Subject: Heavy-lift drone, 50 a year

Hello,

We hire out aerial camera crews, and between film jobs we carry tools and parts to sites without a road. We need a heavy-lift octocopter: eight rotors in four coaxial pairs. We expect to take 50 a year, for our own crews and for partner firms. It should be a middle-priced working machine, neither a hobby kit nor a showpiece.

It must lift 25 kg. With that on board it needs at least a quarter more lift than its weight, and seven minutes in the air with a fifth of the charge left. With a 12 kg camera, one dead motor must not bring it down.

We already own the batteries: six-cell packs of 22 Ah, each about 200 x 90 x 65 mm and 2.5 kg. Two fly together, and the aircraft runs on 44.4 V. Our gimbals and cargo hooks all bolt up from below with four M4 screws on a 75 mm square. Loads are up to 450 mm tall and must hang clear of the ground. Cameras must be shielded from motor vibration.

Without batteries it should weigh no more than 9 kg. Keep it under 2.2 m from corner to corner with the propellers turning, and under 0.9 m high. It travels in an estate car, so it has to come apart with hand tools into pieces no longer than 0.8 m.

The pilot needs a small forward camera with a video link. A fault in the video gear must never reach the flight control.

We fly in dry weather, from grass and gravel. Pilots do land hard, so the legs should take twice the standing load. Our own people do the repairs in the field, and a motor has to be changed without disturbing the one it is paired with.

Regards,
Operations

**Design reasoning**

## What 25 kg means for each corner

The load is 25 kg, the packs are 5 kg and the aircraft is about 8 kg, so take-off is at 38 kg, or 373 N. Each pair of rotors holds up 93 N in the hover.

The motor has a winding of 100 rpm/V, so its torque constant is 60 / (2π × 100) = 0.0955 N m/A. Its 20 A rating gives 1.9 N m, and 26 A, allowed for three minutes, gives 2.5 N m. I estimate 101 N from a pair at rated torque and 132 N at peak (78 N upper, 54 N lower), still to be tested. The hover then takes 1.9 × 93 / 101 = 1.75 N m, only 8 % under the rating, so winding heat has to be measured before release. Drive is direct.

Load cases: 132 N upward at an arm's tip, 186 N standing on each leg, and twice that in a hard landing.

## Choices that set the layout

| Question | Taken | Rejected, and why |
|---|---|---|
| Propeller | 711 mm (28 in) | 22 in needs 28/22 = 1.27 times the hover power, about 160 A, and leaves 6.6 minutes. 32 in is 813 mm long, over the packing limit. |
| Packs | On a deck above the hub | Below it, 65 mm of pack leaves a 450 mm load about 20 mm off the ground. |
| Arms | Plug into sleeves | Built in, they make a cross of 1.3 m that won't go in the car. A hinge with 0.1 mm play over a 30 mm lug lets the motor wander 1.6 mm. |
| Arm tube | 30 x 2 mm | 25 x 2 mm bends nearly twice as far. |
| Legs | Leaning out to skids 698 mm apart | Upright legs 300 mm apart tip over sideways at about 14 degrees when landing without a load; these reach about 30. |

Opposite motor axes are 1,200 mm apart, which leaves about 130 mm between neighbouring discs. The arms rise 6 degrees. That lifts the outer edge of the lower discs to 591 mm above the ground and costs 0.5 % of the lift.

## Getting 65 N m into a flat hub

One pair at peak loads its root block with 132 N × 495 mm = 65 N m. Two 4 mm plates, 38 mm apart, take this as a couple: 65 / 0.042 = 1,550 N in each plate. Four M4 screws per plate at 2.5 N m clamp with about 3.1 kN each, and at a friction of 0.2 they hold 2,500 N. An aluminium ring stiffens the upper plate's rim.

The plates are phenolic laminate: light, cheap to rout, and an insulator beside the power bus. It is less stiff than metal and can creep under screw heads, so the root screws sit on washers or on the ring, and need a torque check in service before clamping falls to 1.9 kN, where they slip; how soon that is has to be measured.

## Arms that come off and go back true

A sleeve is bonded and pinned into each root block. Its spigot sees 132 N × 472 mm over 899 mm³, or 69 MPa, against a yield of 240 MPa. The cable slot beyond it leaves 900 mm³ and sees 66 MPa before the notch effect of its corners, whose fatigue has to be worked out. The carbon tube slides 50 mm into the sleeve behind a bonded ferrule. One M3 lock screw holds the arm in and sets its roll; 0.1 mm of play at 15 mm radius is 0.4 degrees in all. A collar squeezes the slit mouth.

Outside the sleeve the tube sees 132 N × 355 mm / 1,155 mm³ = 41 MPa. With a modulus of 70 GPa the tube's own bend lifts the motor 1.6 mm; sleeve and hub add to that.

Two clamps at the tip carry a plate above and a plate below. Each plate has its own four screws, so one motor comes off alone.

## Legs for pilots who land hard

Standing, 186 N at the skid acts 195 mm outside the two bolts in the leg block. That is 36 N m over 34.5 mm, or 1,050 N a bolt, and about 1,140 N on the outer one with its share of the weight itself. An M5 at 5 N m clamps with 5 kN and holds 2,000 N over two faces. Twice the load exceeds that, so the holes are reamed to 5.05 mm and there is almost no play to slip through; the cheeks then bear 2,280 N / 40 mm² = 57 MPa. The leg tube alone would see 186 N × 125 mm / 1,155 mm³ = 20 MPa at its socket, and a second tube bonded inside its top shares that.

## Hanging the load softly

Four wire-rope isolators of 250 N hang under the upper plate and hold the payload plate through slots in the lower one. Each carries 61 N, or 87 N at full thrust. Their 30 mm bars lie across 18 mm slots, so a broken rope can't drop the load.

## Power that fails in the right order

The packs run in series into two copper plates. Eight 75 A speed controllers plug in there, plus on sockets and minus on pins, so none goes in reversed. At rated torque about 141 A flows through 4 AWG leads, or 6.7 A/mm².

A small board feeds the flight controller's power module over a 2 A fuse, and the 12 V video supply over a separate 0.5 A fuse. The motor rail has no fuse, because one that blew in flight would drop the aircraft.

Each motor's three leads share a braided sleeve inside the arm, leave through a slot under the arm sleeve and plug into the upper plate from below. The pack leads are tied under their grommets, which keeps a pull off the solder.

## Making fifty

No die or mould pays at 50 aircraft, so everything comes from sheet, bar, tube or powder.

| Pieces | Material | Process | What it asks of the shape |
|---|---|---|---|
| Hub, deck, shelf, tray, motor and payload plates, bus insulators | Phenolic laminate | Routed | Flat, with rounded inside corners |
| Ring, root, tip and leg blocks, collars | 6061-T6 | Milled | Few setups, cutter radii |
| Sleeves, ferrules, leg sockets, nose nuts, propeller washers, mast ends | 6061-T6 | Turned | Round, cross features last |
| Posts | 6061-T6 | Sawn from bar, faced, tapped | Plain round bar |
| Propeller adapters | 7075-T6 | Turned | Stud in one piece with the seat |
| Leg cheeks | 6061-T6 | Laser-cut, reamed | Flat |
| Camera bracket | 5052-H32 | Laser-cut, bent | One thickness |
| Bus plates | Copper | Laser-cut | Flat |
| Leg T-pieces, bus cover | PA12 | Printed from powder | Free form |
| Socket plugs | Brass C360 | Turned | Round |
| Supply board | FR4 | Etched, parts placed | Flat |
| Hook pads under the packs | Fabric tape | Cut | Flat |

Bought: motors, propellers, carbon tubes, isolators, controllers, radios, connectors, rubber caps and screws.

## Assembly and field repair

1. Stack the power bus on the lower plate, then screw on root blocks and leg brackets.
2. Fit ring, deck posts, isolators and motor sockets to the upper plate, and lower it on.
3. Bond the legs with the aircraft standing on a flat table.
4. Bond ferrule and tip clamps to each tube in one fixture, add the motors, and slide the arms in.
5. Fit electronics, payload plate and deck. Test, then fit the propellers.

An arm comes off by its motor plugs, lock screw and collar screw; a leg by its radio cable and two bolts. Both can be swapped in the field; bonding a new tube is bench work.

## Check against the brief

| Target | Verdict |
|---|---|
| 25 kg, a quarter more lift than weight | To be tested; 528 / 373 N = 1.4 estimated, for three minutes |
| 7 minutes, a fifth left | To be tested; 22 Ah × 0.8 × 60 / 126 A = 8.4 minutes estimated |
| One motor dead with 12 kg | To be tested; that corner needs 61 N, one rotor gives about 78 N; at 61 N it runs at 2.0 N m, just over its rating, so land within three minutes |
| 44.4 V, two packs | Met; 2 × 22.2 V in series |
| M4 on a 75 mm square | Met; four M4 nuts at 75 mm |
| 450 mm load clear of the ground | Met; payload face at 535 mm |
| Vibration shielding | To be tested |
| 9 kg empty | To be weighed; 8 to 8.5 kg by the parts, with camera, radios and payload mount |
| 2.2 m across | Met; 1.92 m |
| 0.9 m high | Met; 0.80 m to the satellite receiver |
| Packs within 0.8 m | Met; the longest piece is a 711 mm propeller |
| Forward camera with video link | Met; tilting camera on the nose, 5.8 GHz transmitter on a leg |
| Video fault kept apart | Met; separate fuses |
| Twice the standing load | To be tested, once the bonds and printed T-pieces are worked out |
| Motor changed alone | Met; own plate, screws and cable, though the split plug in the tube's end is shared and has to be pulled |
| Dry weather, grass and gravel | Met; lower discs at least 517 mm above the ground; not sealed against rain |
| 50 a year | Not shown; it takes only drilling jigs and a bonding fixture, but the hours for one a week have to be added up |
| Middle price | Not costed; needs quotes and those hours |

Still open:

- A lift of 1.4 times the weight is thin. For brisk flying at 1.8 times, keep to 17 kg.
- With 25 kg on board, a dead motor brings the aircraft down: that corner needs 93 N. Ask the buyer whether such flights can keep away from people; if not, it needs stronger motors.
- There is no stop button. The pilot disarms by radio, then pulls a pack plug. If the link is lost, that plug lies between turning propellers, so an automatic cut-out that acts only after landing must be added.
- Motor cables hang to 494 mm beside the mount, so the top 45 mm of a load must stay within the payload plate's 116 mm width. The buyer has to confirm the gimbals' shapes; a wider one needs the cables tied higher.

design.py (build123d, millimetres) builds the pieces and their assembly, and ends with product, the parts list, where each made piece names the folder of its shop programs. Part 1 of 3:

FILE: design.py
"""A heavy-lift aircraft with eight rotors in four coaxial pairs. Its nose points to -y."""
import math

from build123d import *


# Stock and holes
CARBON = "phenolic laminate"
ALU = "aluminium 6061-T6"
M3_CLEAR, M4_CLEAR = 3.4, 4.5
M3_CLOSE, M4_CLOSE, M5_FITTED = 3.1, 4.2, 5.05  # for screws that also locate; the last is reamed
M4_CORE, M4_WASHER, M4_SUNK = 3.3, (4.3, 9, 0.8), 9  # tap drill; ISO 7089; countersink for ISO 10642
GLUE = 0.04  # play of a bonded seat, metal in metal
LEAD_IN = 0.5
CORNER_R = 4  # routed corners

# Hub
PLATE, GAP = 4, 38  # the centre plates, and the room between them
LOWER_Z = 543
FLOOR_Z = LOWER_Z + PLATE
UPPER_Z = FLOOR_Z + GAP
TOP_Z = UPPER_Z + PLATE
HUB_R = 134
WAIST, LOBE_W, WING_W = 180, 54, 60  # lower plate: its square middle, the lobes under the arms, the wings under the legs
NOSE_W, NOSE_SIDE, NOSE_TIP, NOSE_FLAT = 56, 152, 179, 8
UPPER_NOSE, NOSE_NOTCH = 157, (28, 18)
NOSE_POSTS, NOSE_FOOT = [(-19, -148), (19, -148)], 10
VENT_AT, VENT_D = 59, 22  # cable ways on the hub's axes
COOLING_WINDOW = (28, 15)
RING_W, RING_T = 16, 5
RING_MID = HUB_R - RING_W / 2
RING_SCREW_ANGLES = (30, 75, 105, 150, 210, 255, 285, 330)
POST_D, POST_THREAD = 6, 11  # M3
HUB_POST_AT = 80

# Battery deck and straps
DECK, DECK_R, DECK_T = 220, 90, 3
DECK_Z = TOP_Z + GAP
DECK_POST_AT = 78
DECK_NOTCH, LEAD_NOTCH = (20, 40), (36, 10)
DECK_WINDOW, DECK_WINDOW_AT = (14, 32), 27
DECK_HOLE_D, DECK_SIDE_HOLE, DECK_END_HOLE = 4.5, (84, 35), (32, 96)
STRAP_SLOT, STRAP_AT = (4, 30), (30, 50)
STRAP_W, STRAP_T, STRAP_LEAVES = 20, 1.5, 104
BUCKLE = (18, 27, 4)
PAD, PAD_AT = (25, 160, 2), 50

# Arms
WHEELBASE, DIHEDRAL = 1200, 6
ARMS = {"front right": 225, "front left": 315, "rear left": 45, "rear right": 135}
TUBE_D, TUBE_WALL, ARM_L = 30, 2, 460
ROOT_AT, ROOT_SPAN = 108, 34  # middle of an arm's root block, and the distance of its screws along the arm
ROOT_ACROSS = (34, 36)  # and across it, below and above
ROOT_IN, ROOT_FACE, ROOT_BLANK, ROOT_LEAD_IN = 22, 23, 26, 0.3  # its inner end, and the outer one as faced square to the arm and before
ROOT_WAIST, ROOT_WAIST_R, ROOT_WAY_D = (24, 22), 6.5, 12  # the hole clears a deck post's screw
ROOT_THREAD, ROOT_DRILLED = 9, 11.5  # M4
SPRING_PIN = (3, 10, 0.6)  # ISO 8752: diameter, length, wall
CLAMP_W, CLAMP_T, CLAMP_BOLTS, CLAMP_GAP, CLAMP_R = 44, 8, 37, 1, 1
MOTOR_AT = (WHEELBASE / 2 - ROOT_AT) / math.cos(math.radians(DIHEDRAL))  # along the arm, from the root
TIP_OVER, TIP_SPAN, TIP_GAP = 55, 96, 36  # tube beyond the motor axis; distance and height of the tip clamps
TIP_SEAT = 30.1  # for the 30 mm tube and its bond line
TUBE_AT = MOTOR_AT + TIP_OVER - ARM_L
SLEEVE_D, SLEEVE_NECK = 34, 32
SLEEVE_BORE, SPIGOT_D, SPIGOT_L = 27, TUBE_D - GLUE, ROOT_IN + ROOT_FACE
FERRULE_HEAD, FERRULE_L, FERRULE_SPIGOT, FERRULE_BORE = 10, 30, TUBE_D - 2 * TUBE_WALL - 0.15, 23.5
SOCKET_D, SOCKET_L = 30.1, 60  # seat for the ferrule and the 30 mm tube
SLEEVE_L = round(ROOT_IN + TUBE_AT - FERRULE_HEAD + SOCKET_L, 1)
ROOT_PIN_AT, LOCK_AT = ROOT_IN - ROOT_SPAN / 2, SLEEVE_L - SOCKET_L + FERRULE_HEAD / 2  # along the sleeve
LOCK_SPOT = (7, 0.5)
SLIT_W, SLIT_L = 2, 28
SLEEVE_SLOT, SLEEVE_SLOT_AT = (30, 16), 80  # the motor cables leave here
COLLAR_SEAT, COLLAR_PLAY, COLLAR_D, COLLAR_W = 33, 0.05, 38, 12
EAR_W, EAR_H, EAR_BOLT, EAR_FILLET = 14, 26, 22, 3.2
TIP_SLOT, TIP_SLOT_AT = (22, 7), 38  # air slots across the motor plate
MOTOR_PLATE, MOTOR_PAD_D, MOTOR_VENT_D = (TIP_SPAN + CLAMP_T + 2, CLAMP_W), 50, 20
PLUG_HEAD, PLUG_DEEP, PLUG_RIB_D = 4, 13, 26.8
PLUG_WAY_D, PLUG_SPLIT = 14, 0.4  # the motor leads enter the tube here

# Motor, bought whole: heights from its mounting face
MOTOR_D, MOTOR_H = 87, 27
MOTOR_PCD, BELL_PCD = 36, 23  # four M4 below, four M3 above
BASE_FOOT_D, BASE_D, BASE_FLOOR, BASE_H = 50, 62, 5, 20
BASE_POCKET, BASE_VENT_D, BASE_VENT_AT = (28, 57), 9, 19.5
SHAFT_D, SHAFT_PLAY, RETAINER = 15, 0.1, (19, 2.5)
STATOR_D, STATOR_BORE, STATOR_Z, STACK, SLOTS, POLES = 81, 60, 11, 8, 36, 42
YOKE, TOOTH_W, SHOE = 2.5, 2.4, (1.2, 5.4)
COIL, COIL_AT = (6.2, 5.2, 14), 35.9
AIR_GAP, MAGNET = 0.3, (4.8, 10)
CAN_BORE, CAN_Z, CAN_H = 84.6, 8, 15  # the steel ring behind the magnets
BELL_UNDER, BELL_WEB, BELL_HUB_D, BELL_RIM_BORE, BELL_NOSE_D = 21, 2.5, 30, 81, 17.5
SPOKES, SPOKE_W, WINDOW_RING, WINDOW_R = 6, 5, (33, 78), 3.5
SHAFT_BORE, SHAFT_END, SHAFT_HEAD_D, SHAFT_HEAD = 12, 0.3, 17, 2

# Propeller and its fixing
PROP_D, PROP_HUB_D, PROP_HUB_T, PROP_BORE = 711, 29, 10, 8
PROP_HEADINGS = (-8, -9, 12, 12, -12, -15, -2, -4)
BLADE = [  # chord, thickness and angle at even steps from the hub to the tip
    (27, 9, 0), (27, 8.5, 7), (41, 7, 19), (56, 6, 23), (63, 5.5, 22), (65, 5, 20), (63, 5, 18), (60, 4.5, 16), (57, 4, 15),
    (53, 4, 13), (50, 3.5, 12), (46, 3, 11), (42, 3, 10), (37, 2.5, 9), (33, 2.5, 8), (28, 2, 7.5), (23, 1.5, 7)]
CAMBER = 0.04
ADAPTER_D, ADAPTER_H, ADAPTER_FLOOR, SCALLOP_D = 29, 10, 3.5, 6.5
PILOT_DEEP, PILOT_PLAY = 2.5, 0.05
SHANK_D, SHANK_L, STUD_D, STUD_L = 7.95, 9, 6, 12  # for the propeller's 8 mm bore, and M6
STUD_RELIEF = (4.6, 2)
PIN_D, PIN_SEAT, PIN_L, PIN_AT = 3, 2.99, 16, 11  # drive pins, which bottom on the bell
WASHER_D, WASHER_BORE, WASHER_T = 22, 6.4, 2  # it also shuts the drive pins in
NUT_D, NUT_H, NUT_TIP_R, NUT_TIP_ANGLE = 14, 22, 2.5, 26
NUT_LAND, NUT_THREAD, NUT_DRILLED = 1, 10.5, 12
TOMMY_D, TOMMY_AT = 3, 16  # for the tightening bar

# Legs: lengths along a leg count from its skid's axis
TRACK, LEG_LEAN = 698, 15.5
SKID_D, SKID_WALL, SKID_L = 16, 2, 530
CAP_D, CAP_L, CAP_BORE, CAP_DEEP = 26, 32, 15.5, 25
LEG_L, LEG_AT, LINER_L = 500, 13, 200  # the reinforcing tube lies inside the leg's top
LINER_D = TUBE_D - 2 * TUBE_WALL - 0.3
TEE_D, TEE_CUP, TEE_SPIGOT, TEE_CORE_D, PRINT_PLAY = 34, 24, 62, 14, 0.4
TEE_ROWS = [(0, 30, 19), (14, 28.5, 17.5), (30, 25, 14), (46, 22, 11.5), (60, 20, 10)]  # along the skid, width, height over its axis
TEE_UNDER = (12, 12, 11.5, 10.5, 10)
SKID_BOLT_AT, SKID_BOLT_UP, TEE_LUG, TEE_SLIT, SPOT_D = 48, 13, (11, 9), (2, 34), 7.5  # the pinch bolts, their lugs and slits
LEG_SOCKET_D, LEG_SOCKET_BORE, LEG_SOCKET_DEEP, LEG_SOCKET_L, LEG_SOCKET_CORE = 34, 30.2, 45, 103, 24
LEG_SOCKET_AT = LEG_AT + LEG_L - LEG_SOCKET_DEEP
SOCKET_BOLTS, SOCKET_WINDOW = (63, 91), (52.5, 7)  # from the socket's mouth
SOCKET_FLAT_AT, SOCKET_ROOF = 47, 8
SOCKET_CORE_END, SOCKET_TOP_CORE = 57, 18  # thick walls where the cheeks are bolted on
BRASS_HEAD, BRASS_NUB = (15, 7), (6, 4)
BRASS_THREAD, BRASS_RELIEF, BRASS_SLOT = (6, 8.5), (4.6, 2), (1.5, 2)
BLOCK_W, BLOCK_X, BLOCK_NOSE_Z, BLOCK_SLOPE = 30, (103, 176), 565, 22
BLOCK_BOLTS = [(x, y) for x in (108, RING_MID) for y in (-10, 10)]
BLOCK_THREAD = 11  # M4 from above and below
BLOCK_WINDOWS = [(117, 566, 10, 30), (153, 556.5, 18, 11)]  # x, z, length, height
BLOCK_SLOT = (28, 11)  # lightens it between the screws
# Standing at 38 kg, each fitted M5 bolt takes 1050 N of the 2000 N that friction holds, and the cheeks' neck 30 MPa of 240.
CHEEK_BOLTS = [(138, 568), (170, 555)]
CHEEK = [(128, 551), (137, 551), (139, 540), (178, 537), (196, 515), (218, 519), (218, 564), (162, 566), (156, 596), (137, 596), (136, 581), (128, 581)]
CHEEK_R, CHEEK_CROWN_R, CHEEK_NECK_R = 2.5, 8, 12
CHEEK_NECK = [CHEEK[3], CHEEK[7]]
RADIO_W, RADIO_T, RADIO_AT, VIDEO_L, TELEMETRY_L = 20, 9, 26, 56, 36
TIE_W, TIE_T, TIE_HEAD = 3.6, 1.2, (4.5, 5)
RADIO_TIES_AT, HIGH_TIE_AT = (32, 55), 458
STUB_AT, STUB_JACK, STUB_BODY, STUB_WHIP = 43.5, (6.35, 4), (9, 24), (7, 5, 52)  # the radios' SMA antennas, behind the legs

# Mast and pilot's camera
FOOT_D, FOOT_T, FOOT_STEM, FOOT_COLLAR, FOOT_H, FOOT_DEEP = 28, 3, 9, (12, 16), 45, 18
MAST_D, MAST_HOLE_D, MAST_L, MAST_TIE_Z = 4, 4.2, 160, 703
MAST_Z = TOP_Z + RING_T + FOOT_H - FOOT_DEEP
HEAD_D, HEAD_T, HEAD_STEM, HEAD_H, HEAD_DEEP = 30, 2, 8, 14, 9
RECEIVER_D, RECEIVER_BASE, RECEIVER_H = 62, 3, 13
RECEIVER_Z = MAST_Z + MAST_L - HEAD_DEEP + HEAD_H
CAMERA, LENS, CAMERA_Y, CAMERA_POST_L = (26, 18, 26), (14, 12), -171, 29
BRACKET_T, BRACKET_W, BRACKET_PIVOT, BRACKET_HOLE_D = 1.5, 14, 20, 2.4  # the camera tilts over 30 degrees each way
CAMERA_Z = FLOOR_Z + CAMERA_POST_L + BRACKET_PIVOT

# Power and avionics
ESC, ESC_AT = (52, 25, 12), 48
ESC_ANGLES = [arm + side * 22.5 for arm in ARMS.values() for side in (-1, 1)]
LEAD_SPREAD, BULLET_AT = 5, 36
BULLET_D, BULLET_H, BULLET_PIN, BULLET_HOLE_D = 5.5, 12, (4, 9), 4  # 4 mm bullet connectors
LEAD_PLUG_D, LEAD_PLUG_L, PLUG_TIGHT = 6.4, 10, 0.04  # their halves on the leads, in shrink sleeve
HATCH_D = 84  # the bullet connectors are reached, and the supply board comes out, through here
PHASE_SOCKET, PHASE_AT, PHASE_PROUD, PHASE_DEEP, PHASE_PLUG, PHASE_NOSE = (8, 21), 109, 1.5, 14, 13, 6.5
PHASE_FLANGE, PHASE_SCREWS = (10, 37, 4), 29
LATCH_W, LATCH_T, LATCH_ROOT, BARB, BARB_AT = 6, 1, 9, 0.6, 4
COPPER_T, COPPER_D, COPPER_EYE_D, COPPER_TAB, TAB_AT, LAP = 1.5, 86, 24, (14, 69), 11, 20
FEED_AT, FEED_WAY_D = (6, 46), 2.5  # the supply board's leads
STACK_AT, BULLET_WAY_D = 20, 8.5
INSULATOR_T, INSULATOR_OVER = 1.5, 0.5
MINUS_Z = FLOOR_Z + INSULATOR_T
PLUS_Z = MINUS_Z + COPPER_T + INSULATOR_T
COVER_Z = PLUS_Z + COPPER_T
COVER_WALL, COVER_ROOM, HOOD_H, TOWER, TOWER_BORE = 1.5, 1, 9.5, (9.4, BULLET_H + 1), 7
BOSS_D, BOSS_H = 7, 8
BOARD_Z = COVER_Z + BOSS_H
BOARD_D, BOARD_T, BOARD_HOLE_D = 58, 1.6, 3.2
GROMMET_AT, GROMMET_HOLE, GROMMET_D, GROMMET_LIP = 106, 13, 15, 1.5
LEAD_TIE_Z = UPPER_Z - GROMMET_LIP - TIE_W / 2
PACK_PLUG, PACK_BULLET, PACK_DEEP, PACK_SHROUD = (13, 30), 8, 14, 11
SHELF_T, SHELF_UP, SHELF_L, SHELF_W, SHELF_WINDOW = 2, 15, 174, 56, (36, 47)
SHELF_SLOT, SHELF_SLOT_AT, SHELF_SLOT_PITCH = (20, 7), 62, 14
SHELF_TOP = TOP_Z + SHELF_UP + SHELF_T
CONTROLLER, CONTROLLER_Y = (54, 39, 15), -52
IMU, PMU, PMU_X = (31, 41, 26), (28, 40, 10), 36
TRAY, TRAY_POST_AT, TRAY_DROP = (IMU[0], 63), (11, 27.5), 12  # it hangs under the shelf and carries the inertial unit
TRAY_TOP = TOP_Z + SHELF_UP - TRAY_DROP
LAMP, LAMP_ANGLE, LAMP_AT = (30, 30, 8), 196, 131
V_FOOT, V_TUBE, V_AT = (24, 12, 8), (4, 60), 127  # the control receiver's two antennas, behind the hub

# Payload plate on wire-rope isolators
PAYLOAD, PAYLOAD_HOLES, PAYLOAD_WINDOW_D = (116, 116), 75, 54
PRESS_NUT, PRESS_NUT_HOLE, PRESS_NUT_SHANK = (8.7, 2), 6.4, (6.48, 1.5)  # M4 broaching nut with a knurled shank
ISOLATOR_AT, ISOLATOR_BAR, ISOLATOR_H, ISOLATOR_SCREWS, ROPE_D = 68, (30, 8, 7), 26, 18, 2.4
HANGER_D, HANGER_L, HANGER_WAY_D = 8, 20, 18
PAYLOAD_Z = UPPER_Z - ISOLATOR_H - HANGER_L - PLATE

# Cable diameters
PACK_LEAD, POWER_LEAD, PHASE_LEAD, MOTOR_LEAD, MOTOR_CABLE, BUS_CABLE, THIN_CABLE, SIGNAL_LEAD, COAX = 9, 3.6, 2.8, 2.5, 6, 3, 2.2, 1.6, 1.2

UP = (Align.CENTER, Align.CENTER, Align.MIN)
DOWN = (Align.CENTER, Align.CENTER, Align.MAX)


def polar(radius, angle, across=0):
    """The point at that radius and angle, moved sideways by across."""
    c, s = math.cos(math.radians(angle)), math.sin(math.radians(angle))
    return (radius * c - across * s, radius * s + across * c)


def four(x, y):
    return [(x, y), (-x, y), (-x, -y), (x, -y)]


def half_section(points):
    """The half section (radius, z) of a turned piece."""
    with BuildSketch(Plane.XZ) as section:
        Polygon(*points, align=None)
    return section.sketch


def drilled(d, depth):
    """The half section of a blind hole that goes up from z = 0 and ends in a 118 degree point."""
    return half_section([(0, 0), (d / 2, 0), (d / 2, depth), (0, depth + 0.3 * d)])


def led_in_bore(d, length):
    """A bore along z, from z = 0, with a lead-in at both mouths."""
    with BuildPart() as bore:
        revolve(half_section([(0, 0), (d / 2 + LEAD_IN, 0), (d / 2, LEAD_IN), (d / 2, length - LEAD_IN), (d / 2 + LEAD_IN, length), (0, length)]))
    return bore.part


def leg_point(along):
    """x and z of a point on the axis of the leg at +x."""
    lean = math.radians(LEG_LEAN)
    return (TRACK / 2 - along * math.sin(lean), CAP_D / 2 + along * math.cos(lean))


LOW_ROOT_SCREWS, HIGH_ROOT_SCREWS = ([polar(ROOT_AT + end * ROOT_SPAN / 2, arm, side * across / 2) for end in (-1, 1) for arm in ARMS.values() for side in (-1, 1)] for across in ROOT_ACROSS)
ROOT_AXIS = Plane((0, 0, 0), (0, 1, 0), (math.cos(math.radians(DIHEDRAL)), 0, math.sin(math.radians(DIHEDRAL))))
ROOT_PIN = ROOT_AXIS.from_local_coords((CLAMP_W / 2, 0, ROOT_PIN_AT - ROOT_IN))
LEG_BOLTS = [(side * x, side * y) for side in (1, -1) for x, y in BLOCK_BOLTS]
RING_SCREWS = [polar(RING_MID, angle) for angle in RING_SCREW_ANGLES]
HUB_POSTS = [polar(HUB_POST_AT, angle) for angle in (0, 90, 180, 270)]
DECK_POSTS = four(DECK_POST_AT, DECK_POST_AT)
STACK_POSTS = [polar(STACK_AT, arm) for arm in ARMS.values()]
HANGERS = [polar(ISOLATOR_AT, arm) for arm in ARMS.values()]
ISOLATOR_HOLES = [polar(ISOLATOR_AT, arm, side * ISOLATOR_SCREWS / 2) for arm in ARMS.values() for side in (-1, 1)]
SOCKET_SCREWS = [polar(PHASE_AT, angle, side * PHASE_SCREWS / 2) for angle in ESC_ANGLES for side in (-1, 1)]
GROMMETS = [(TAB_AT, GROMMET_AT), (-TAB_AT, GROMMET_AT)]
PAYLOAD_NUTS = four(PAYLOAD_HOLES / 2, PAYLOAD_HOLES / 2)
TRAY_POSTS = four(*TRAY_POST_AT)
PLUS_BULLETS = [polar(BULLET_AT, angle, LEAD_SPREAD) for angle in ESC_ANGLES]
MINUS_BULLETS = [polar(BULLET_AT, angle, -LEAD_SPREAD) for angle in ESC_ANGLES]
MOTOR_SCREWS = [polar(MOTOR_PCD / 2, angle) for angle in (45, 135, 225, 315)]
BELL_SCREWS = [polar(BELL_PCD / 2, angle) for angle in (45, 135, 225, 315)]
TIP_BOLTS = four(TIP_SPAN / 2, CLAMP_BOLTS / 2)
BRACKET_BOLTS = CHEEK_BOLTS + [leg_point(LEG_SOCKET_AT + at) for at in SOCKET_BOLTS]


# ---------------------------------------------------------------- hub

def make_lower_plate():
    with BuildPart() as plate:
        with BuildSketch() as outline:
            Rectangle(WAIST, WAIST)
            Rectangle(2 * HUB_R, WING_W)
            for angle in (45, -45):
                Rectangle(2 * HUB_R, LOBE_W, rotation=angle)
            Polygon((-NOSE_W / 2, 0), (-NOSE_W / 2, -NOSE_SIDE), (-NOSE_FLAT / 2, -NOSE_TIP), (NOSE_FLAT / 2, -NOSE_TIP), (NOSE_W / 2, -NOSE_SIDE), (NOSE_W / 2, 0), align=None)
            fillet(outline.vertices(), CORNER_R)
            with PolarLocations(VENT_AT, 4), Locations((0, 0)):
                Circle(VENT_D / 2, mode=Mode.SUBTRACT)
            nut_at = math.hypot(*PAYLOAD_NUTS[0])
            with PolarLocations((nut_at + ISOLATOR_AT) / 2, 4, 45):  # room for the hangers and the payload's screws; an isolator's bar lies across each, and can't fall through
                SlotCenterToCenter(ISOLATOR_AT - nut_at, HANGER_WAY_D, mode=Mode.SUBTRACT)
        extrude(amount=PLATE)
        with Locations(*LOW_ROOT_SCREWS):
            Hole(M4_CLOSE / 2)
        with Locations(*HUB_POSTS, *STACK_POSTS, *NOSE_POSTS, (0, CAMERA_Y)):
            Hole(M3_CLEAR / 2)
        with Locations(*LEG_BOLTS):
            Hole(M4_CLEAR / 2)
    return plate.part


def make_upper_plate():
    with BuildPart() as plate:
        with BuildSketch() as outline:
            Circle(HUB_R)
            Rectangle(NOSE_W, UPPER_NOSE, align=(Align.CENTER, Align.MAX))
            with Locations((0, -UPPER_NOSE)):
                Rectangle(*NOSE_NOTCH, align=(Align.CENTER, Align.MIN), mode=Mode.SUBTRACT)
            fillet(outline.vertices().filter_by_position(Axis.Y, -UPPER_NOSE, -HUB_R / 2), CORNER_R)
            Circle(HATCH_D / 2, mode=Mode.SUBTRACT)
            with PolarLocations(ESC_AT + ESC[0] / 2, 8, 22.5):
                RectangleRounded(*COOLING_WINDOW, CORNER_R, mode=Mode.SUBTRACT)
            with PolarLocations(PHASE_AT, 8, 22.5):
                RectangleRounded(PHASE_SOCKET[0] + 0.2, PHASE_SOCKET[1] + 0.2, 2.6, mode=Mode.SUBTRACT)
            with PolarLocations(VENT_AT, 4):
                Circle(VENT_D / 2, mode=Mode.SUBTRACT)
            with Locations(*GROMMETS):
                Circle(GROMMET_HOLE / 2, mode=Mode.SUBTRACT)
        extrude(amount=PLATE)
        with Locations(*HIGH_ROOT_SCREWS):
            Hole(M4_CLOSE / 2)
        with Locations(*HUB_POSTS, *RING_SCREWS, *DECK_POSTS, *ISOLATOR_HOLES, *NOSE_POSTS, *SOCKET_SCREWS):
            Hole(M3_CLEAR / 2)
        with Locations(*LEG_BOLTS):
            Hole(M4_CLEAR / 2)
    return plate.part


def make_ring():
    with BuildPart() as ring:
        with BuildSketch():
            Circle(HUB_R)
            Circle(HUB_R - RING_W, mode=Mode.SUBTRACT)
        extrude(amount=RING_T)
        with Locations(*RING_SCREWS):
            Hole(3 / 2)  # M3
        with Locations(*HIGH_ROOT_SCREWS[8:], *[(x, y) for x, y in LEG_BOLTS if abs(x) == RING_MID]):
            Hole(M4_CLEAR / 2)
    return ring.part


def post(length):
    """A round post, drilled through and tapped M3 at both ends."""
    r, edge = POST_D / 2, 0.3
    with BuildPart() as piece:
        revolve(half_section([(1.5, 0), (r - edge, 0), (r, edge), (r, length - edge), (r - edge, length), (1.5, length),
                              (1.5, length - POST_THREAD), (1.25, length - POST_THREAD), (1.25, POST_THREAD), (1.5, POST_THREAD)]))
    return piece.part


def make_post():
    return post(GAP)


def make_camera_post():
    return post(CAMERA_POST_L)


def make_deck():
    with BuildPart() as deck:
        with BuildSketch() as outline:
            RectangleRounded(DECK, DECK, DECK_R)
            with Locations((-DECK / 2, 0), (DECK / 2, 0)):
                Rectangle(2 * DECK_NOTCH[0], DECK_NOTCH[1] + 1, mode=Mode.SUBTRACT)
            with Locations((0, DECK / 2)):
                Rectangle(LEAD_NOTCH[0] - CORNER_R, 2 * LEAD_NOTCH[1], mode=Mode.SUBTRACT)
            fillet([v for v in outline.vertices() if abs(v.X) < LEAD_NOTCH[0] / 2 or abs(v.Y) < DECK_NOTCH[1]], CORNER_R - 1)
            with Locations(*four(*STRAP_AT)):
                SlotOverall(STRAP_SLOT[1], STRAP_SLOT[0], rotation=90, mode=Mode.SUBTRACT)
            with Locations((-DECK_WINDOW_AT, 0), (DECK_WINDOW_AT, 0)):
                RectangleRounded(*DECK_WINDOW, CORNER_R, mode=Mode.SUBTRACT)
        extrude(amount=DECK_T)
        with Locations(*DECK_POSTS):
            Hole(M3_CLEAR / 2)
        with Locations(*four(*DECK_SIDE_HOLE), *four(*DECK_END_HOLE)):
            Hole(DECK_HOLE_D / 2)
    return deck.part


def make_hook_pad():
    """Self-adhesive hook tape, which keeps a pack from sliding. The aircraft always flies on two packs, one on each pad."""
    with BuildPart() as pad:
        with BuildSketch():
            RectangleRounded(PAD[0], PAD[1], 2)
        extrude(amount=PAD[2])
    return pad.part


def make_shelf():
    with BuildPart() as shelf:
        with BuildSketch() as outline:
            Rectangle(SHELF_L, SHELF_W)
            Rectangle(SHELF_W, SHELF_L)
            fillet(outline.vertices(), 2 * CORNER_R)
            RectangleRounded(*SHELF_WINDOW, CORNER_R, mode=Mode.SUBTRACT)
            with PolarLocations(SHELF_SLOT_AT, 4), GridLocations(0, SHELF_SLOT_PITCH, 1, 3):
                SlotOverall(*SHELF_SLOT, mode=Mode.SUBTRACT)
        extrude(amount=SHELF_T)
        with Locations(*HUB_POSTS, *TRAY_POSTS):
            Hole(M3_CLEAR / 2)
    return shelf.part


def make_tray():
    with BuildPart() as tray:
        with BuildSketch():
            RectangleRounded(*TRAY, CORNER_R)
        extrude(amount=SHELF_T)
        with Locations(*TRAY_POSTS):
            Hole(M3_CLEAR / 2)
    return tray.part


def make_payload_plate():
    with BuildPart() as plate:
        with BuildSketch():
            RectangleRounded(*PAYLOAD, 2 * CORNER_R)
            Circle(PAYLOAD_WINDOW_D / 2, mode=Mode.SUBTRACT)
        extrude(amount=PLATE)
        with Locations(*HANGERS), Locations(Rot(180, 0, 0)):  # the payload lies flat on the underside
            CounterSinkHole(M4_CLEAR / 2, M4_SUNK / 2, counter_sink_angle=90)
        with Locations(*PAYLOAD_NUTS):
            Hole(PRESS_NUT_HOLE / 2)
    return plate.part


# ---------------------------------------------------------------- arms

def root_outline():
    with BuildSketch() as outline:
        with Locations((-ROOT_IN, 0)):
            RectangleRounded(ROOT_IN + ROOT_BLANK, CLAMP_W, CLAMP_R, align=(Align.MIN, Align.CENTER))
        with PolarLocations(ROOT_WAIST[1] / 2, 2, 90):
            RectangleRounded(CLAMP_W, ROOT_WAIST[0], ROOT_WAIST_R, align=(Align.MIN, Align.CENTER), mode=Mode.SUBTRACT)
    return outline.sketch


def make_root_block():
    """It fills the gap between the centre plates, and its seat rises with the arm. The screws stand wider above than below, so it fits only one way up."""
    with BuildPart() as block:
        extrude(root_outline(), amount=GAP / 2, both=True)
        Hole(ROOT_WAY_D / 2)
        split(bisect_by=ROOT_AXIS.offset(ROOT_FACE), keep=Keep.BOTTOM)
        with Locations(ROOT_AXIS.offset(ROOT_FACE)):
            CounterSinkHole(TUBE_D / 2, TUBE_D / 2 + ROOT_LEAD_IN, counter_sink_angle=90)
        for face, across in zip((Pos(0, 0, -GAP / 2), Pos(0, 0, GAP / 2) * Rot(180, 0, 0)), ROOT_ACROSS):
            with Locations(face), GridLocations(ROOT_SPAN, across, 2, 2):
                Cylinder(M4_CORE / 2, ROOT_DRILLED, align=UP, mode=Mode.SUBTRACT)
                Cylinder(4 / 2, ROOT_THREAD, align=UP, mode=Mode.SUBTRACT)  # M4
        with Locations(ROOT_PIN):
            Cylinder(SPRING_PIN[0] / 2, CLAMP_W / 2, rotation=(90, 0, 0), align=UP, mode=Mode.SUBTRACT)
    return block.part


def make_tip_clamp():
    """It is bonded to the tube and spaces the two motor plates. Each plate has its own screws; the upper one across the slit also squeezes the clamp."""
    with BuildPart() as clamp:
        with BuildSketch(Plane.YZ):
            RectangleRounded(CLAMP_W, TIP_GAP, CLAMP_R)
        extrude(amount=CLAMP_T / 2, both=True)
        with Locations(Plane.YZ.offset(-CLAMP_T / 2)):
            add(led_in_bore(TIP_SEAT, CLAMP_T), mode=Mode.SUBTRACT)
        Box(CLAMP_T, CLAMP_W, CLAMP_GAP, align=(Align.CENTER, Align.MIN, Align.CENTER), mode=Mode.SUBTRACT)
        with Locations((0, -CLAMP_BOLTS / 2), (0, CLAMP_BOLTS / 2)):
            Cylinder(M3_CLEAR / 2, TIP_GAP / 2, align=UP, mode=Mode.SUBTRACT)
            Cylinder(3 / 2, TIP_GAP / 2, align=DOWN, mode=Mode.SUBTRACT)  # M3
    return clamp.part


SLEEVE_OUTSIDE = [(SPIGOT_D / 2 - LEAD_IN, 0), (SPIGOT_D / 2, LEAD_IN), (SPIGOT_D / 2, SPIGOT_L), (SLEEVE_NECK / 2, SPIGOT_L), (SLEEVE_NECK / 2, SLEEVE_L - SOCKET_L - 6),
                  (SLEEVE_D / 2, SLEEVE_L - SOCKET_L - 3), (SLEEVE_D / 2, SLEEVE_L - COLLAR_W), ((COLLAR_SEAT - COLLAR_PLAY) / 2, SLEEVE_L - COLLAR_W),
                  ((COLLAR_SEAT - COLLAR_PLAY) / 2, SLEEVE_L - 0.3), ((COLLAR_SEAT - COLLAR_PLAY) / 2 - 0.3, SLEEVE_L)]
SLEEVE_INSIDE = [(SOCKET_D / 2 + LEAD_IN, SLEEVE_L), (SOCKET_D / 2, SLEEVE_L - LEAD_IN), (SOCKET_D / 2, SLEEVE_L - SOCKET_L), (SLEEVE_BORE / 2, SLEEVE_L - SOCKET_L), (SLEEVE_BORE / 2, 0)]


def make_sleeve():
    """Its spigot is bonded and pinned in the root block, against a shoulder; its slit mouth takes the arm, which the lock screw clocks and holds in. +x is its underside."""
    with BuildPart() as sleeve:
        revolve(half_section(SLEEVE_OUTSIDE + SLEEVE_INSIDE))
        with BuildSketch(Plane.YZ):
            with Locations((0, SLEEVE_SLOT_AT)):
                RectangleRounded(SLEEVE_SLOT[1], SLEEVE_SLOT[0], CORNER_R + 1)
        extrude(amount=SLEEVE_D, mode=Mode.SUBTRACT)
        with BuildSketch(Plane.YZ):
            with Locations((0, SLEEVE_L)):
                SlotOverall(2 * SLIT_L, SLIT_W, rotation=90)
        extrude(amount=-SLEEVE_D, mode=Mode.SUBTRACT)
        with Locations(Plane((0, SLEEVE_D / 2, LOCK_AT), z_dir=(0, 1, 0))):
            CounterBoreHole(M3_CLOSE / 2, LOCK_SPOT[0] / 2, LOCK_SPOT[1], SLEEVE_D / 2)
        with Locations((0, 0, ROOT_PIN_AT)):
            Cylinder(SPRING_PIN[0] / 2, SLEEVE_D, rotation=(-90, 0, 0), align=UP, mode=Mode.SUBTRACT)
    return sleeve.part


FERRULE_OUTSIDE = [(FERRULE_SPIGOT / 2 - 0.3, FERRULE_L), (FERRULE_SPIGOT / 2, FERRULE_L - 0.3), (FERRULE_SPIGOT / 2, FERRULE_HEAD), (TUBE_D / 2, FERRULE_HEAD), (TUBE_D / 2, LEAD_IN), (TUBE_D / 2 - LEAD_IN, 0)]
FERRULE_INSIDE = [(FERRULE_BORE / 2 + LEAD_IN, 0), (FERRULE_BORE / 2, LEAD_IN), (FERRULE_BORE / 2, FERRULE_L - 0.3), (FERRULE_BORE / 2 + 0.3, FERRULE_L)]


def make_ferrule():
    """It is bonded into the arm tube's root, and takes the lock screw. The motor plugs pass through it."""
    with BuildPart() as ferrule:
        revolve(half_section(FERRULE_OUTSIDE + FERRULE_INSIDE))
        with Locations((0, 0, FERRULE_HEAD / 2)):
            Cylinder(3 / 2, TUBE_D, rotation=(-90, 0, 0), align=UP, mode=Mode.SUBTRACT)  # M3
    return ferrule.part


def collar_outline():
    with BuildSketch() as outline:
        Circle(COLLAR_D / 2)
        Rectangle(EAR_H, EAR_W, align=(Align.MIN, Align.CENTER))
        fillet(outline.vertices().filter_by_position(Axis.X, 1, COLLAR_D / 2), EAR_FILLET)
        fillet(outline.vertices().filter_by_position(Axis.X, EAR_H - 1, EAR_H + 1), 1)
    return outline.sketch


def make_collar():
    """One M3 screw across the ears squeezes the sleeve onto the tube."""
    with BuildPart() as collar:
        extrude(collar_outline(), amount=COLLAR_W)
        add(led_in_bore(COLLAR_SEAT, COLLAR_W), mode=Mode.SUBTRACT)
        Box(2 * EAR_H, SLIT_W, COLLAR_W, align=(Align.MIN, Align.CENTER, Align.MIN), mode=Mode.SUBTRACT)
        with Locations((EAR_BOLT, 0, COLLAR_W / 2)):
            Cylinder(M3_CLEAR / 2, EAR_W, rotation=(90, 0, 0), align=UP, mode=Mode.SUBTRACT)
            Cylinder(3 / 2, EAR_W, rotation=(-90, 0, 0), align=UP, mode=Mode.SUBTRACT)  # M3
    return collar.part


def carbon_tube(outside, wall, length):
    """Roll-wrapped tube as it is sold, cut to length. It is only bonded and clamped, and has no holes."""
    return washer_shape(outside - 2 * wall, outside, length)


def make_arm_tube():
    return carbon_tube(TUBE_D, TUBE_WALL, ARM_L)


def make_tube_plug():
    """It is split, to go over the motor leads, and keeps them off the tube's edge."""
    with BuildPart() as plug:
        Cylinder(TUBE_D / 2, PLUG_HEAD, align=UP)
        fillet(plug.edges().sort_by(Axis.Z)[-1], 1.6)
        Cylinder(TUBE_D / 2 - TUBE_WALL - 0.8, PLUG_DEEP, align=DOWN)
        with Locations((0, 0, -1), (0, 0, -5), (0, 0, -9)):
            Cylinder(PLUG_RIB_D / 2, 2.5, align=DOWN)
        Cylinder(TUBE_D / 2 - TUBE_WALL - 2, PLUG_DEEP, align=DOWN, mode=Mode.SUBTRACT)
        Hole(PLUG_WAY_D / 2)
        Box(PLUG_SPLIT, TUBE_D, 2 * PLUG_DEEP, align=(Align.CENTER, Align.MIN, Align.CENTER), mode=Mode.SUBTRACT)
    return plug.part


def make_motor_plate():
    with BuildPart() as plate:
        with BuildSketch() as outline:
            RectangleRounded(*MOTOR_PLATE, 3)
            Circle(MOTOR_PAD_D / 2)
            fillet(outline.vertices().filter_by(lambda v: 1 < abs(v.X) < MOTOR_PAD_D / 2 - 1), 20)
            Circle(MOTOR_VENT_D / 2, mode=Mode.SUBTRACT)
            with Locations((-TIP_SLOT_AT, 0), (TIP_SLOT_AT, 0)):
                SlotOverall(*TIP_SLOT, rotation=90, mode=Mode.SUBTRACT)
        extrude(amount=PLATE)
        with Locations(*TIP_BOLTS):
            Hole(M3_CLEAR / 2)
        with Locations(*MOTOR_SCREWS):
            Hole(M4_CLEAR / 2)
    return plate.part


# ---------------------------------------------------------------- motors and propellers

def make_motor_base():
    """The motor's two ball bearings lie in its hub."""
    bore, recess, seat = (SHAFT_D + SHAFT_PLAY) / 2, RETAINER[0] / 2 + 1, (STATOR_BORE - GLUE) / 2
    with BuildPart() as base:
        revolve(half_section([(recess, 0), (BASE_FOOT_D / 2, 0), (BASE_D / 2, BASE_FLOOR), (BASE_D / 2, STATOR_Z), (seat, STATOR_Z), (seat, BASE_H), (bore, BASE_H),
                              (bore, RETAINER[1] + SHAFT_PLAY), (recess, RETAINER[1] + SHAFT_PLAY)]))
        with BuildSketch(Plane.XY.offset(BASE_FLOOR)):
            Circle(BASE_POCKET[1] / 2)
            Circle(BASE_POCKET[0] / 2, mode=Mode.SUBTRACT)
        extrude(amount=BASE_H, mode=Mode.SUBTRACT)
        with PolarLocations(BASE_VENT_AT, 4):
            Hole(BASE_VENT_D / 2)
        with Locations(*MOTOR_SCREWS):
            Hole(4 / 2)  # M4
    return base.part


BELL_TOP = [(MOTOR_D / 2 - 1, MOTOR_H), (MOTOR_D / 2, MOTOR_H - 1), (MOTOR_D / 2, CAN_Z + CAN_H)]
BELL_BELOW = [(SHAFT_D / 2, BASE_H + SHAFT_PLAY), (BELL_NOSE_D / 2, BASE_H + SHAFT_PLAY), (BELL_NOSE_D / 2, BELL_UNDER), ((CAN_BORE - GLUE) / 2 - 0.3, BELL_UNDER), ((CAN_BORE - GLUE) / 2, BELL_UNDER + 0.3), ((CAN_BORE - GLUE) / 2, CAN_Z + CAN_H)]


def make_bell():
    with BuildPart() as bell:
        revolve(half_section([*BELL_BELOW, *BELL_TOP[::-1], (SHAFT_D / 2, MOTOR_H)]))
        with BuildSketch(Plane.XY.offset(MOTOR_H - BELL_WEB)):  # room for the windings
            Circle(BELL_RIM_BORE / 2)
            Circle(BELL_HUB_D / 2, mode=Mode.SUBTRACT)
        extrude(amount=-MOTOR_H, mode=Mode.SUBTRACT)
        with BuildSketch() as windows:
            Circle(WINDOW_RING[1] / 2)
            Circle(WINDOW_RING[0] / 2, mode=Mode.SUBTRACT)
            with PolarLocations(MOTOR_D / 4, SPOKES):
                Rectangle(MOTOR_D / 2, SPOKE_W, mode=Mode.SUBTRACT)
            fillet(windows.vertices(), WINDOW_R)
        extrude(amount=MOTOR_H, mode=Mode.SUBTRACT)
        with Locations(*BELL_SCREWS):
            Hole(3 / 2)  # M3
    return bell.part


def make_shaft():
    """Head and retainer hold the bell both ways, so the motor may pull or push."""
    top = MOTOR_H + SHAFT_HEAD
    with BuildPart() as shaft:
        revolve(half_section([(SHAFT_BORE / 2, SHAFT_END), (RETAINER[0] / 2, SHAFT_END), (RETAINER[0] / 2, RETAINER[1]), (SHAFT_D / 2, RETAINER[1]), (SHAFT_D / 2, MOTOR_H),
                              (SHAFT_HEAD_D / 2, MOTOR_H), (SHAFT_HEAD_D / 2, top), (SHAFT_BORE / 2, top)]))
    return shaft.part


def make_stator_stack():
    with BuildPart() as stack:
        with BuildSketch(Plane.XY.offset(STATOR_Z)):
            Circle(STATOR_BORE / 2 + YOKE)
            with PolarLocations(STATOR_D / 2 - 0.1, SLOTS):
                Rectangle((STATOR_D - STATOR_BORE) / 2 - 1, TOOTH_W, align=(Align.MAX, Align.CENTER))
                Rectangle(*SHOE, align=(Align.MAX, Align.CENTER))
            Circle(STATOR_BORE / 2, mode=Mode.SUBTRACT)
        extrude(amount=STACK)
    return stack.part


def make_windings():
    """A coil on each tooth, and the ring of wire that links them."""
    middle = STATOR_Z + STACK / 2
    with BuildPart() as coil:
        with BuildSketch(Plane.YZ):
            Rectangle(COIL[1], COIL[2])
            Rectangle(TOOTH_W, STACK, mode=Mode.SUBTRACT)
        extrude(amount=COIL[0] / 2, both=True)
    with BuildPart() as windings:
        with Locations((0, 0, middle)), PolarLocations(COIL_AT, SLOTS):
            add(coil.part)
        with BuildSketch(Plane.XY.offset(middle - COIL[2] / 2 + 0.5)):
            RegularPolygon(COIL_AT - 1, SLOTS, rotation=180 / SLOTS)
            RegularPolygon(COIL_AT - 3.6, SLOTS, rotation=180 / SLOTS, mode=Mode.SUBTRACT)
        extrude(amount=1.5)
    return windings.part


def make_magnet_ring():
    inner = STATOR_D / 2 + AIR_GAP
    with BuildPart() as ring:
        revolve(half_section([(CAN_BORE / 2, CAN_Z), (MOTOR_D / 2, CAN_Z), (MOTOR_D / 2, CAN_Z + CAN_H), (CAN_BORE / 2, CAN_Z + CAN_H)]))
        with Locations((0, 0, STATOR_Z + STACK / 2)), PolarLocations(inner, POLES):
            Box(CAN_BORE / 2 - inner + 0.2, *MAGNET, align=(Align.MIN, Align.CENTER, Align.CENTER))
    return ring.part


def washer_shape(bore, outside, height):
    with BuildPart() as ring:
        with BuildSketch():
            Circle(outside / 2)
            Circle(bore / 2, mode=Mode.SUBTRACT)
        extrude(amount=height)
    return ring.part


STUD_AT = ADAPTER_H + SHANK_L
ADAPTER_OUTSIDE = [(STUD_D / 2 - 0.7, STUD_AT + STUD_L), (STUD_D / 2, STUD_AT + STUD_L - 0.7), (STUD_D / 2, STUD_AT), (SHANK_D / 2 - 0.3, STUD_AT), (SHANK_D / 2, STUD_AT - 0.3),
                   (SHANK_D / 2, ADAPTER_H), (ADAPTER_D / 2 - 0.3, ADAPTER_H), (ADAPTER_D / 2, ADAPTER_H - 0.3), (ADAPTER_D / 2, 0)]
ADAPTER_PILOT = [((SHAFT_HEAD_D + PILOT_PLAY) / 2 + 0.3, 0), ((SHAFT_HEAD_D + PILOT_PLAY) / 2, 0.3), ((SHAFT_HEAD_D + PILOT_PLAY) / 2, PILOT_DEEP)]


def make_adapter():
    """It centres on the shaft's head and carries the propeller on an M6 stud."""
    with BuildPart() as adapter:
        revolve(half_section([(0, STUD_AT + STUD_L), *ADAPTER_OUTSIDE, *ADAPTER_PILOT, (0, PILOT_DEEP)]))
        with BuildSketch(Plane.XY.offset(STUD_AT)):
            Circle(STUD_D)
            Circle(STUD_RELIEF[0] / 2, mode=Mode.SUBTRACT)
        extrude(amount=STUD_RELIEF[1], mode=Mode.SUBTRACT)
        with BuildSketch(Plane.XY.offset(ADAPTER_FLOOR)):  # open pockets for the screw heads
            with PolarLocations(BELL_PCD / 2 + SCALLOP_D / 2, 4, 45):
                SlotCenterToCenter(SCALLOP_D, SCALLOP_D)
        extrude(amount=ADAPTER_H, mode=Mode.SUBTRACT)
        with Locations(*BELL_SCREWS):
            Hole(M3_CLEAR / 2)
        with Locations((-PIN_AT, 0), (PIN_AT, 0)):
            Hole(PIN_SEAT / 2)
    return adapter.part


def make_prop_washer():
    return washer_shape(WASHER_BORE, WASHER_D, WASHER_T)


NUT_BLEND = (NUT_TIP_R * math.cos(math.radians(NUT_TIP_ANGLE)), NUT_H - NUT_TIP_R * (1 - math.sin(math.radians(NUT_TIP_ANGLE))))
NUT_FLANK_R = (NUT_D / 2 - NUT_BLEND[0]) / (1 - math.cos(math.radians(NUT_TIP_ANGLE))) * 0.9


def make_nose_nut():
    with BuildPart() as nut:
        with BuildSketch(Plane.XZ):
            with BuildLine():
                Polyline((0, NUT_H), (0, 0), (NUT_D / 2, 0), (NUT_D / 2, NUT_LAND))
                RadiusArc((NUT_D / 2, NUT_LAND), NUT_BLEND, -NUT_FLANK_R)
                RadiusArc(NUT_BLEND, (0, NUT_H), -NUT_TIP_R)
            make_face()
        revolve()
        revolve(drilled(STUD_D - 1, NUT_DRILLED), mode=Mode.SUBTRACT)
        Cylinder(STUD_D / 2, NUT_THREAD, align=UP, mode=Mode.SUBTRACT)  # M6
        with Locations((0, 0, TOMMY_AT)):
            Cylinder(TOMMY_D / 2, NUT_D, rotation=(0, 90, 0), mode=Mode.SUBTRACT)
    return nut.part


def aerofoil(radius, chord, thickness, angle, hand):
    """A blade's section. hand 1 has its leading edge at +y, and turns anticlockwise from above."""
    shaped = min(radius / 45, 1)
    points = []
    for k in range(12):
        c, s = math.cos(k * math.pi / 6), math.sin(k * math.pi / 6)
        y, z = polar(chord / 2 * c, angle, thickness / 2 * s * (1 + 0.45 * shaped * c) + shaped * CAMBER * chord * (s * s - 0.5))
        points.append((radius, hand * y, z))
    return Face(Wire([Edge.make_spline(points, periodic=True, parameters=list(range(13)))]))


def propeller(hand):
    with BuildPart() as blade:
        loft([aerofoil(PROP_D / 2 * k / (len(BLADE) - 1), *row, hand) for k, row in enumerate(BLADE)])
        split(bisect_by=Plane.YZ.offset(PROP_BORE * 0.75))
    with BuildPart() as prop:
        Cylinder(PROP_HUB_D / 2, PROP_HUB_T)
        with PolarLocations(0, 2):
            add(blade.part)
        Hole(PROP_BORE / 2)
        with Locations((-PIN_AT, 0), (PIN_AT, 0)):
            Hole(PIN_D / 2 + 0.05)
    return prop.part


def make_upper_propeller():
    return propeller(1)


def make_lower_propeller():
    return propeller(-1)


# ---------------------------------------------------------------- legs

def make_leg_block():
    """It fills the gap between the centre plates and carries the two cheeks. Drawn where the one at +x stands."""
    with BuildPart() as block:
        with BuildSketch(Plane.XZ) as outline:
            Polygon((BLOCK_X[0], FLOOR_Z), (BLOCK_X[1], FLOOR_Z), (BLOCK_X[1], BLOCK_NOSE_Z), (HUB_R + BLOCK_SLOPE, BLOCK_NOSE_Z), (HUB_R, UPPER_Z), (BLOCK_X[0], UPPER_Z), align=None)
            fillet(outline.vertices().filter_by_position(Axis.X, HUB_R + 1, BLOCK_X[1] - 1), 8)
            for x, z, length, height in BLOCK_WINDOWS:
                with Locations((x, z)):
                    RectangleRounded(length, height, CORNER_R + 0.5, mode=Mode.SUBTRACT)
            with Locations(*CHEEK_BOLTS):
                Circle(M5_FITTED / 2, mode=Mode.SUBTRACT)
        extrude(amount=BLOCK_W / 2, both=True)
        with BuildSketch(Plane.XY.offset(FLOOR_Z)):
            with Locations((BLOCK_X[0], 0)):
                SlotOverall(2 * BLOCK_SLOT[0], BLOCK_SLOT[1])
        extrude(amount=GAP, mode=Mode.SUBTRACT)
        with Locations(*[(x, y, FLOOR_Z) for x, y in BLOCK_BOLTS]):
            Cylinder(M4_CORE / 2, GAP, align=UP, mode=Mode.SUBTRACT)
            with Locations((0, 0, 0), (0, 0, GAP - BLOCK_THREAD)):
                Cylinder(4 / 2, BLOCK_THREAD, align=UP, mode=Mode.SUBTRACT)  # M4
    return block.part


def cheek_outline():
    with BuildSketch() as outline:
        Polygon(*CHEEK, align=None)
        crown = outline.vertices().group_by(Axis.Y)[-1]
        fillet([v for v in outline.vertices() if v not in crown and (round(v.X), round(v.Y)) not in CHEEK_NECK], CHEEK_R)
        fillet([v for v in outline.vertices() if (round(v.X), round(v.Y)) in CHEEK_NECK], CHEEK_NECK_R)
        fillet(outline.vertices().group_by(Axis.Y)[-1], CHEEK_CROWN_R)
    return outline.sketch


def make_cheek():
    """Drawn flat: its x and y are the aircraft's x and z."""
    with BuildPart() as cheek:
        extrude(cheek_outline(), amount=PLATE)
        with Locations(*[(x, y, PLATE / 2) for x, y in BRACKET_BOLTS]):
            Cylinder(M5_FITTED / 2, PLATE, mode=Mode.SUBTRACT)
    return cheek.part


LEG_SOCKET_INSIDE = [(LEG_SOCKET_BORE / 2 + LEAD_IN, 0), (LEG_SOCKET_BORE / 2, LEAD_IN), (LEG_SOCKET_BORE / 2, LEG_SOCKET_DEEP), (LEG_SOCKET_CORE / 2, LEG_SOCKET_DEEP)]


def make_leg_socket():
    """The leg tube is bonded in, against a shoulder; the leg comes off by the socket's two bolts."""
    r, roof = LEG_SOCKET_D / 2, LEG_SOCKET_L - SOCKET_ROOF
    with BuildPart() as socket:
        revolve(half_section([*LEG_SOCKET_INSIDE, (LEG_SOCKET_CORE / 2, SOCKET_CORE_END), (SOCKET_TOP_CORE / 2, SOCKET_CORE_END), (SOCKET_TOP_CORE / 2, roof),
                              (BRASS_THREAD[0] / 2, roof), (BRASS_THREAD[0] / 2, LEG_SOCKET_L),
                              (r - 1, LEG_SOCKET_L), (r, LEG_SOCKET_L - 1), (r, LEAD_IN), (r - LEAD_IN, 0)]))
        with Locations((0, 0, SOCKET_FLAT_AT)), PolarLocations(BLOCK_W / 2, 2, 90):  # flats for the cheeks
            Box(r, LEG_SOCKET_D, LEG_SOCKET_L, align=(Align.MIN, Align.CENTER, Align.MIN), mode=Mode.SUBTRACT)
        with BuildSketch(Plane.XZ):
            with Locations(*[(0, z) for z in SOCKET_BOLTS]):
                Circle(M5_FITTED / 2)
            with Locations((0, SOCKET_WINDOW[0])):
                Circle(SOCKET_WINDOW[1] / 2)
        extrude(amount=r, both=True, mode=Mode.SUBTRACT)
    return socket.part


BRASS_OUTSIDE = [(BRASS_THREAD[0] / 2 - LEAD_IN, -BRASS_THREAD[1]), (BRASS_THREAD[0] / 2, LEAD_IN - BRASS_THREAD[1]), (BRASS_THREAD[0] / 2, 0), (BRASS_HEAD[0] / 2, 0),
                 (BRASS_HEAD[0] / 2, BRASS_HEAD[1] - 1), (BRASS_HEAD[0] / 2 - 1, BRASS_HEAD[1]), (BRASS_NUB[0] / 2, BRASS_HEAD[1]),
                 (BRASS_NUB[0] / 2, BRASS_HEAD[1] + BRASS_NUB[1] - 1), (BRASS_NUB[0] / 2 - 1, BRASS_HEAD[1] + BRASS_NUB[1])]

def make_brass_plug():
    """It closes the top of a leg socket, on an M6 thread, and is slotted for a screwdriver."""
    with BuildPart() as plug:
        revolve(half_section([(0, -BRASS_THREAD[1]), *BRASS_OUTSIDE, (0, BRASS_HEAD[1] + BRASS_NUB[1])]))
        with BuildSketch():
            Circle(BRASS_THREAD[0])
            Circle(BRASS_RELIEF[0] / 2, mode=Mode.SUBTRACT)
        extrude(amount=-BRASS_RELIEF[1], mode=Mode.SUBTRACT)
        with Locations((0, 0, BRASS_HEAD[1] + BRASS_NUB[1])):
            Box(BRASS_HEAD[0], *BRASS_SLOT, align=DOWN, mode=Mode.SUBTRACT)
    return plug.part


def make_leg_tube():
    return carbon_tube(TUBE_D, TUBE_WALL, LEG_L)


def make_reinforcing_tube():
    return carbon_tube(LINER_D, TUBE_WALL, LINER_L)


def make_skid():
    return carbon_tube(SKID_D, SKID_WALL, SKID_L)


def make_tee():
    """The skid runs through it along y, and its slit ends pinch it; the leg is bonded over its spigot, in a shallow cup."""
    rows = [(*row, under) for row, under in zip(TEE_ROWS, TEE_UNDER)]
    spigot_r = TUBE_D / 2 - TUBE_WALL - PRINT_PLAY / 2
    with BuildPart() as tee:
        for y, width, over, under in [(-y, *rest) for y, *rest in rows[:0:-1]] + rows:
            with BuildSketch(Plane.XZ.offset(y)):
                with Locations((0, (over - under) / 2)):
                    Ellipse(width / 2, (over + under) / 2)
        loft()
        revolve(half_section([(0, 0), (TEE_D / 2 - 4, 0), (TEE_D / 2, 8), (TEE_D / 2, TEE_CUP), (0, TEE_CUP)]))
        with Locations((0, 0, LEG_AT)):
            Cylinder((TUBE_D + PRINT_PLAY) / 2, TEE_CUP, align=UP, mode=Mode.SUBTRACT)
        revolve(half_section([(TEE_CORE_D / 2, LEG_AT), (spigot_r, LEG_AT), (spigot_r, TEE_SPIGOT - 1), (spigot_r - 1, TEE_SPIGOT), (TEE_CORE_D / 2, TEE_SPIGOT)]))
        with BuildSketch(Plane.YZ):  # lugs for the pinch bolts
            with Locations((-SKID_BOLT_AT, SKID_BOLT_UP / 2), (SKID_BOLT_AT, SKID_BOLT_UP / 2)):
                SlotCenterToCenter(SKID_BOLT_UP, TEE_LUG[1], rotation=90)
        extrude(amount=TEE_LUG[0] / 2, both=True)
        with Locations(Plane.XZ.offset(-TEE_ROWS[-1][0])):
            add(led_in_bore(SKID_D + PRINT_PLAY, 2 * TEE_ROWS[-1][0]), mode=Mode.SUBTRACT)
        with PolarLocations(TEE_ROWS[-1][0], 2, 90):
            Box(2 * TEE_SLIT[1], TEE_SLIT[0], TEE_CUP, align=UP, mode=Mode.SUBTRACT)
        with Locations((0, -SKID_BOLT_AT, SKID_BOLT_UP), (0, SKID_BOLT_AT, SKID_BOLT_UP)):
            Cylinder(M3_CLEAR / 2, TEE_D, rotation=(0, 90, 0), mode=Mode.SUBTRACT)
            with PolarLocations(TEE_LUG[0] / 2, 2):
                Cylinder(SPOT_D / 2, TEE_D, rotation=(0, 90, 0), align=UP, mode=Mode.SUBTRACT)
    return tee.part


def make_skid_cap():
    with BuildPart() as cap:
        with Locations((0, 0, -CAP_DEEP)):
            Cylinder(CAP_D / 2, CAP_L, align=UP)
        fillet(cap.edges().sort_by(Axis.Z)[-1], 6)
        fillet(cap.edges().sort_by(Axis.Z)[0], 3)
        Cylinder(CAP_BORE / 2, CAP_DEEP, align=DOWN, mode=Mode.SUBTRACT)
    return cap.part


def cable_tie(bundle, beside=0):
    """A tie round a bundle along z, and round a radio unit of that thickness at +x. Its head is at -x."""
    r = bundle / 2
    with BuildPart() as tie:
        with BuildSketch() as band:
            Circle(r + TIE_T)
            if beside:
                Polygon(polar(r + TIE_T, -78), (r + beside + TIE_T, -RADIO_W / 2 - TIE_T), (r + beside + TIE_T, RADIO_W / 2 + TIE_T), polar(r + TIE_T, 78), align=None)
            with Locations((-r, 0)):
                Rectangle(*TIE_HEAD, align=(Align.MAX, Align.CENTER))
            Circle(r, mode=Mode.SUBTRACT)
            if beside:
                Polygon(polar(r, -78), (r + beside, -RADIO_W / 2), (r + beside, RADIO_W / 2), polar(r, 78), align=None, mode=Mode.SUBTRACT)
        extrude(amount=TIE_W / 2, both=True)
    return tie.part


def make_radio_tie():
    return cable_tie(TUBE_D, RADIO_T)


def make_leg_tie():
    return cable_tie(TUBE_D + THIN_CABLE)


def make_mast_tie():
    return cable_tie(MAST_D + BUS_CABLE)


# ---------------------------------------------------------------- mast and camera

FOOT_OUTSIDE = [(FOOT_COLLAR[0] / 2 - 1, FOOT_H), (FOOT_COLLAR[0] / 2, FOOT_H - 1), (FOOT_COLLAR[0] / 2, FOOT_H - FOOT_COLLAR[1]), (FOOT_STEM / 2, FOOT_H - FOOT_COLLAR[1]),
                (FOOT_STEM / 2, FOOT_T), (FOOT_D / 2, FOOT_T), (FOOT_D / 2, 0)]


def make_mast_foot():
    with BuildPart() as foot:
        revolve(half_section([(0, FOOT_H), *FOOT_OUTSIDE, (0, 0)]))
        with Locations((0, 0, FOOT_H)):
            CounterSinkHole(MAST_HOLE_D / 2, MAST_HOLE_D / 2 + LEAD_IN, FOOT_DEEP, 90)
        with Locations(*[(0, y, 0) for x, y in BLOCK_BOLTS if x == RING_MID]):
            Cylinder(M4_CLEAR / 2, FOOT_T, align=UP, mode=Mode.SUBTRACT)
    return foot.part


def make_mast():
    with BuildPart() as mast:
        Cylinder(MAST_D / 2, MAST_L, align=UP)
    return mast.part


HEAD_OUTSIDE = [(HEAD_STEM / 2 - LEAD_IN, 0), (HEAD_STEM / 2, LEAD_IN), (HEAD_STEM / 2, HEAD_H - HEAD_T - 2), (HEAD_STEM / 2 + 2, HEAD_H - HEAD_T), (HEAD_D / 2, HEAD_H - HEAD_T), (HEAD_D / 2, HEAD_H)]


def make_mast_head():
    with BuildPart() as head:
        revolve(half_section([(0, 0), *HEAD_OUTSIDE, (0, HEAD_H)]))
        with Locations(Rot(180, 0, 0)):
            CounterSinkHole(MAST_HOLE_D / 2, MAST_HOLE_D / 2 + LEAD_IN, HEAD_DEEP, 90)
    return head.part


def make_receiver_base():
    with BuildPart() as base:
        Cylinder(RECEIVER_D / 2, RECEIVER_BASE, align=UP)
        fillet(base.edges().sort_by(Axis.Z)[0], 2)
    return base.part


def make_receiver_dome():
    with BuildPart() as dome:
        with BuildSketch(Plane.XZ):
            with BuildLine():
                Polyline((RECEIVER_D / 4, RECEIVER_H), (0, RECEIVER_H), (0, RECEIVER_BASE), (RECEIVER_D / 2, RECEIVER_BASE))
                Spline((RECEIVER_D / 2, RECEIVER_BASE), (RECEIVER_D / 4, RECEIVER_H), tangents=((0, 1), (-1, 0)))
            make_face()
        revolve()
    return dome.part


def make_camera_bracket():
    inside, high = CAMERA[0], BRACKET_PIVOT + BRACKET_W / 2
    with BuildPart() as bracket:
        with BuildSketch(Plane.XZ):
            RectangleRounded(inside + 2 * BRACKET_T, 4 * high, 2 * BRACKET_T, align=(Align.CENTER, Align.MIN))
            with Locations((0, BRACKET_T)):
                RectangleRounded(inside, 4 * high, BRACKET_T, align=(Align.CENTER, Align.MIN), mode=Mode.SUBTRACT)
        extrude(amount=BRACKET_W / 2, both=True)
        with BuildSketch(Plane.YZ):
            Rectangle(BRACKET_W, BRACKET_PIVOT, align=(Align.CENTER, Align.MIN))
            with Locations((0, BRACKET_PIVOT)):
                Circle(BRACKET_W / 2)
                Circle(BRACKET_HOLE_D / 2, mode=Mode.SUBTRACT)
        extrude(amount=inside, both=True, mode=Mode.INTERSECT)
        Hole(M3_CLEAR / 2)
    return bracket.part


def make_camera():
    with BuildPart() as camera:
        Box(*CAMERA)
        fillet(camera.edges().filter_by(Axis.Y), 2.5)
        with BuildSketch(Plane.XZ.offset(CAMERA[1] / 2)):
            Circle(LENS[0] / 2)
        extrude(amount=LENS[1])
        with Locations(Plane.XZ.offset(CAMERA[1] / 2 + LENS[1])):
            CounterSinkHole(LENS[0] / 5, LENS[0] / 2 - 1.5, 3, 120)
        with PolarLocations(CAMERA[0] / 2, 2):
            Cylinder(1, 5, rotation=(0, -90, 0), align=UP, mode=Mode.SUBTRACT)  # M2
    return camera.part
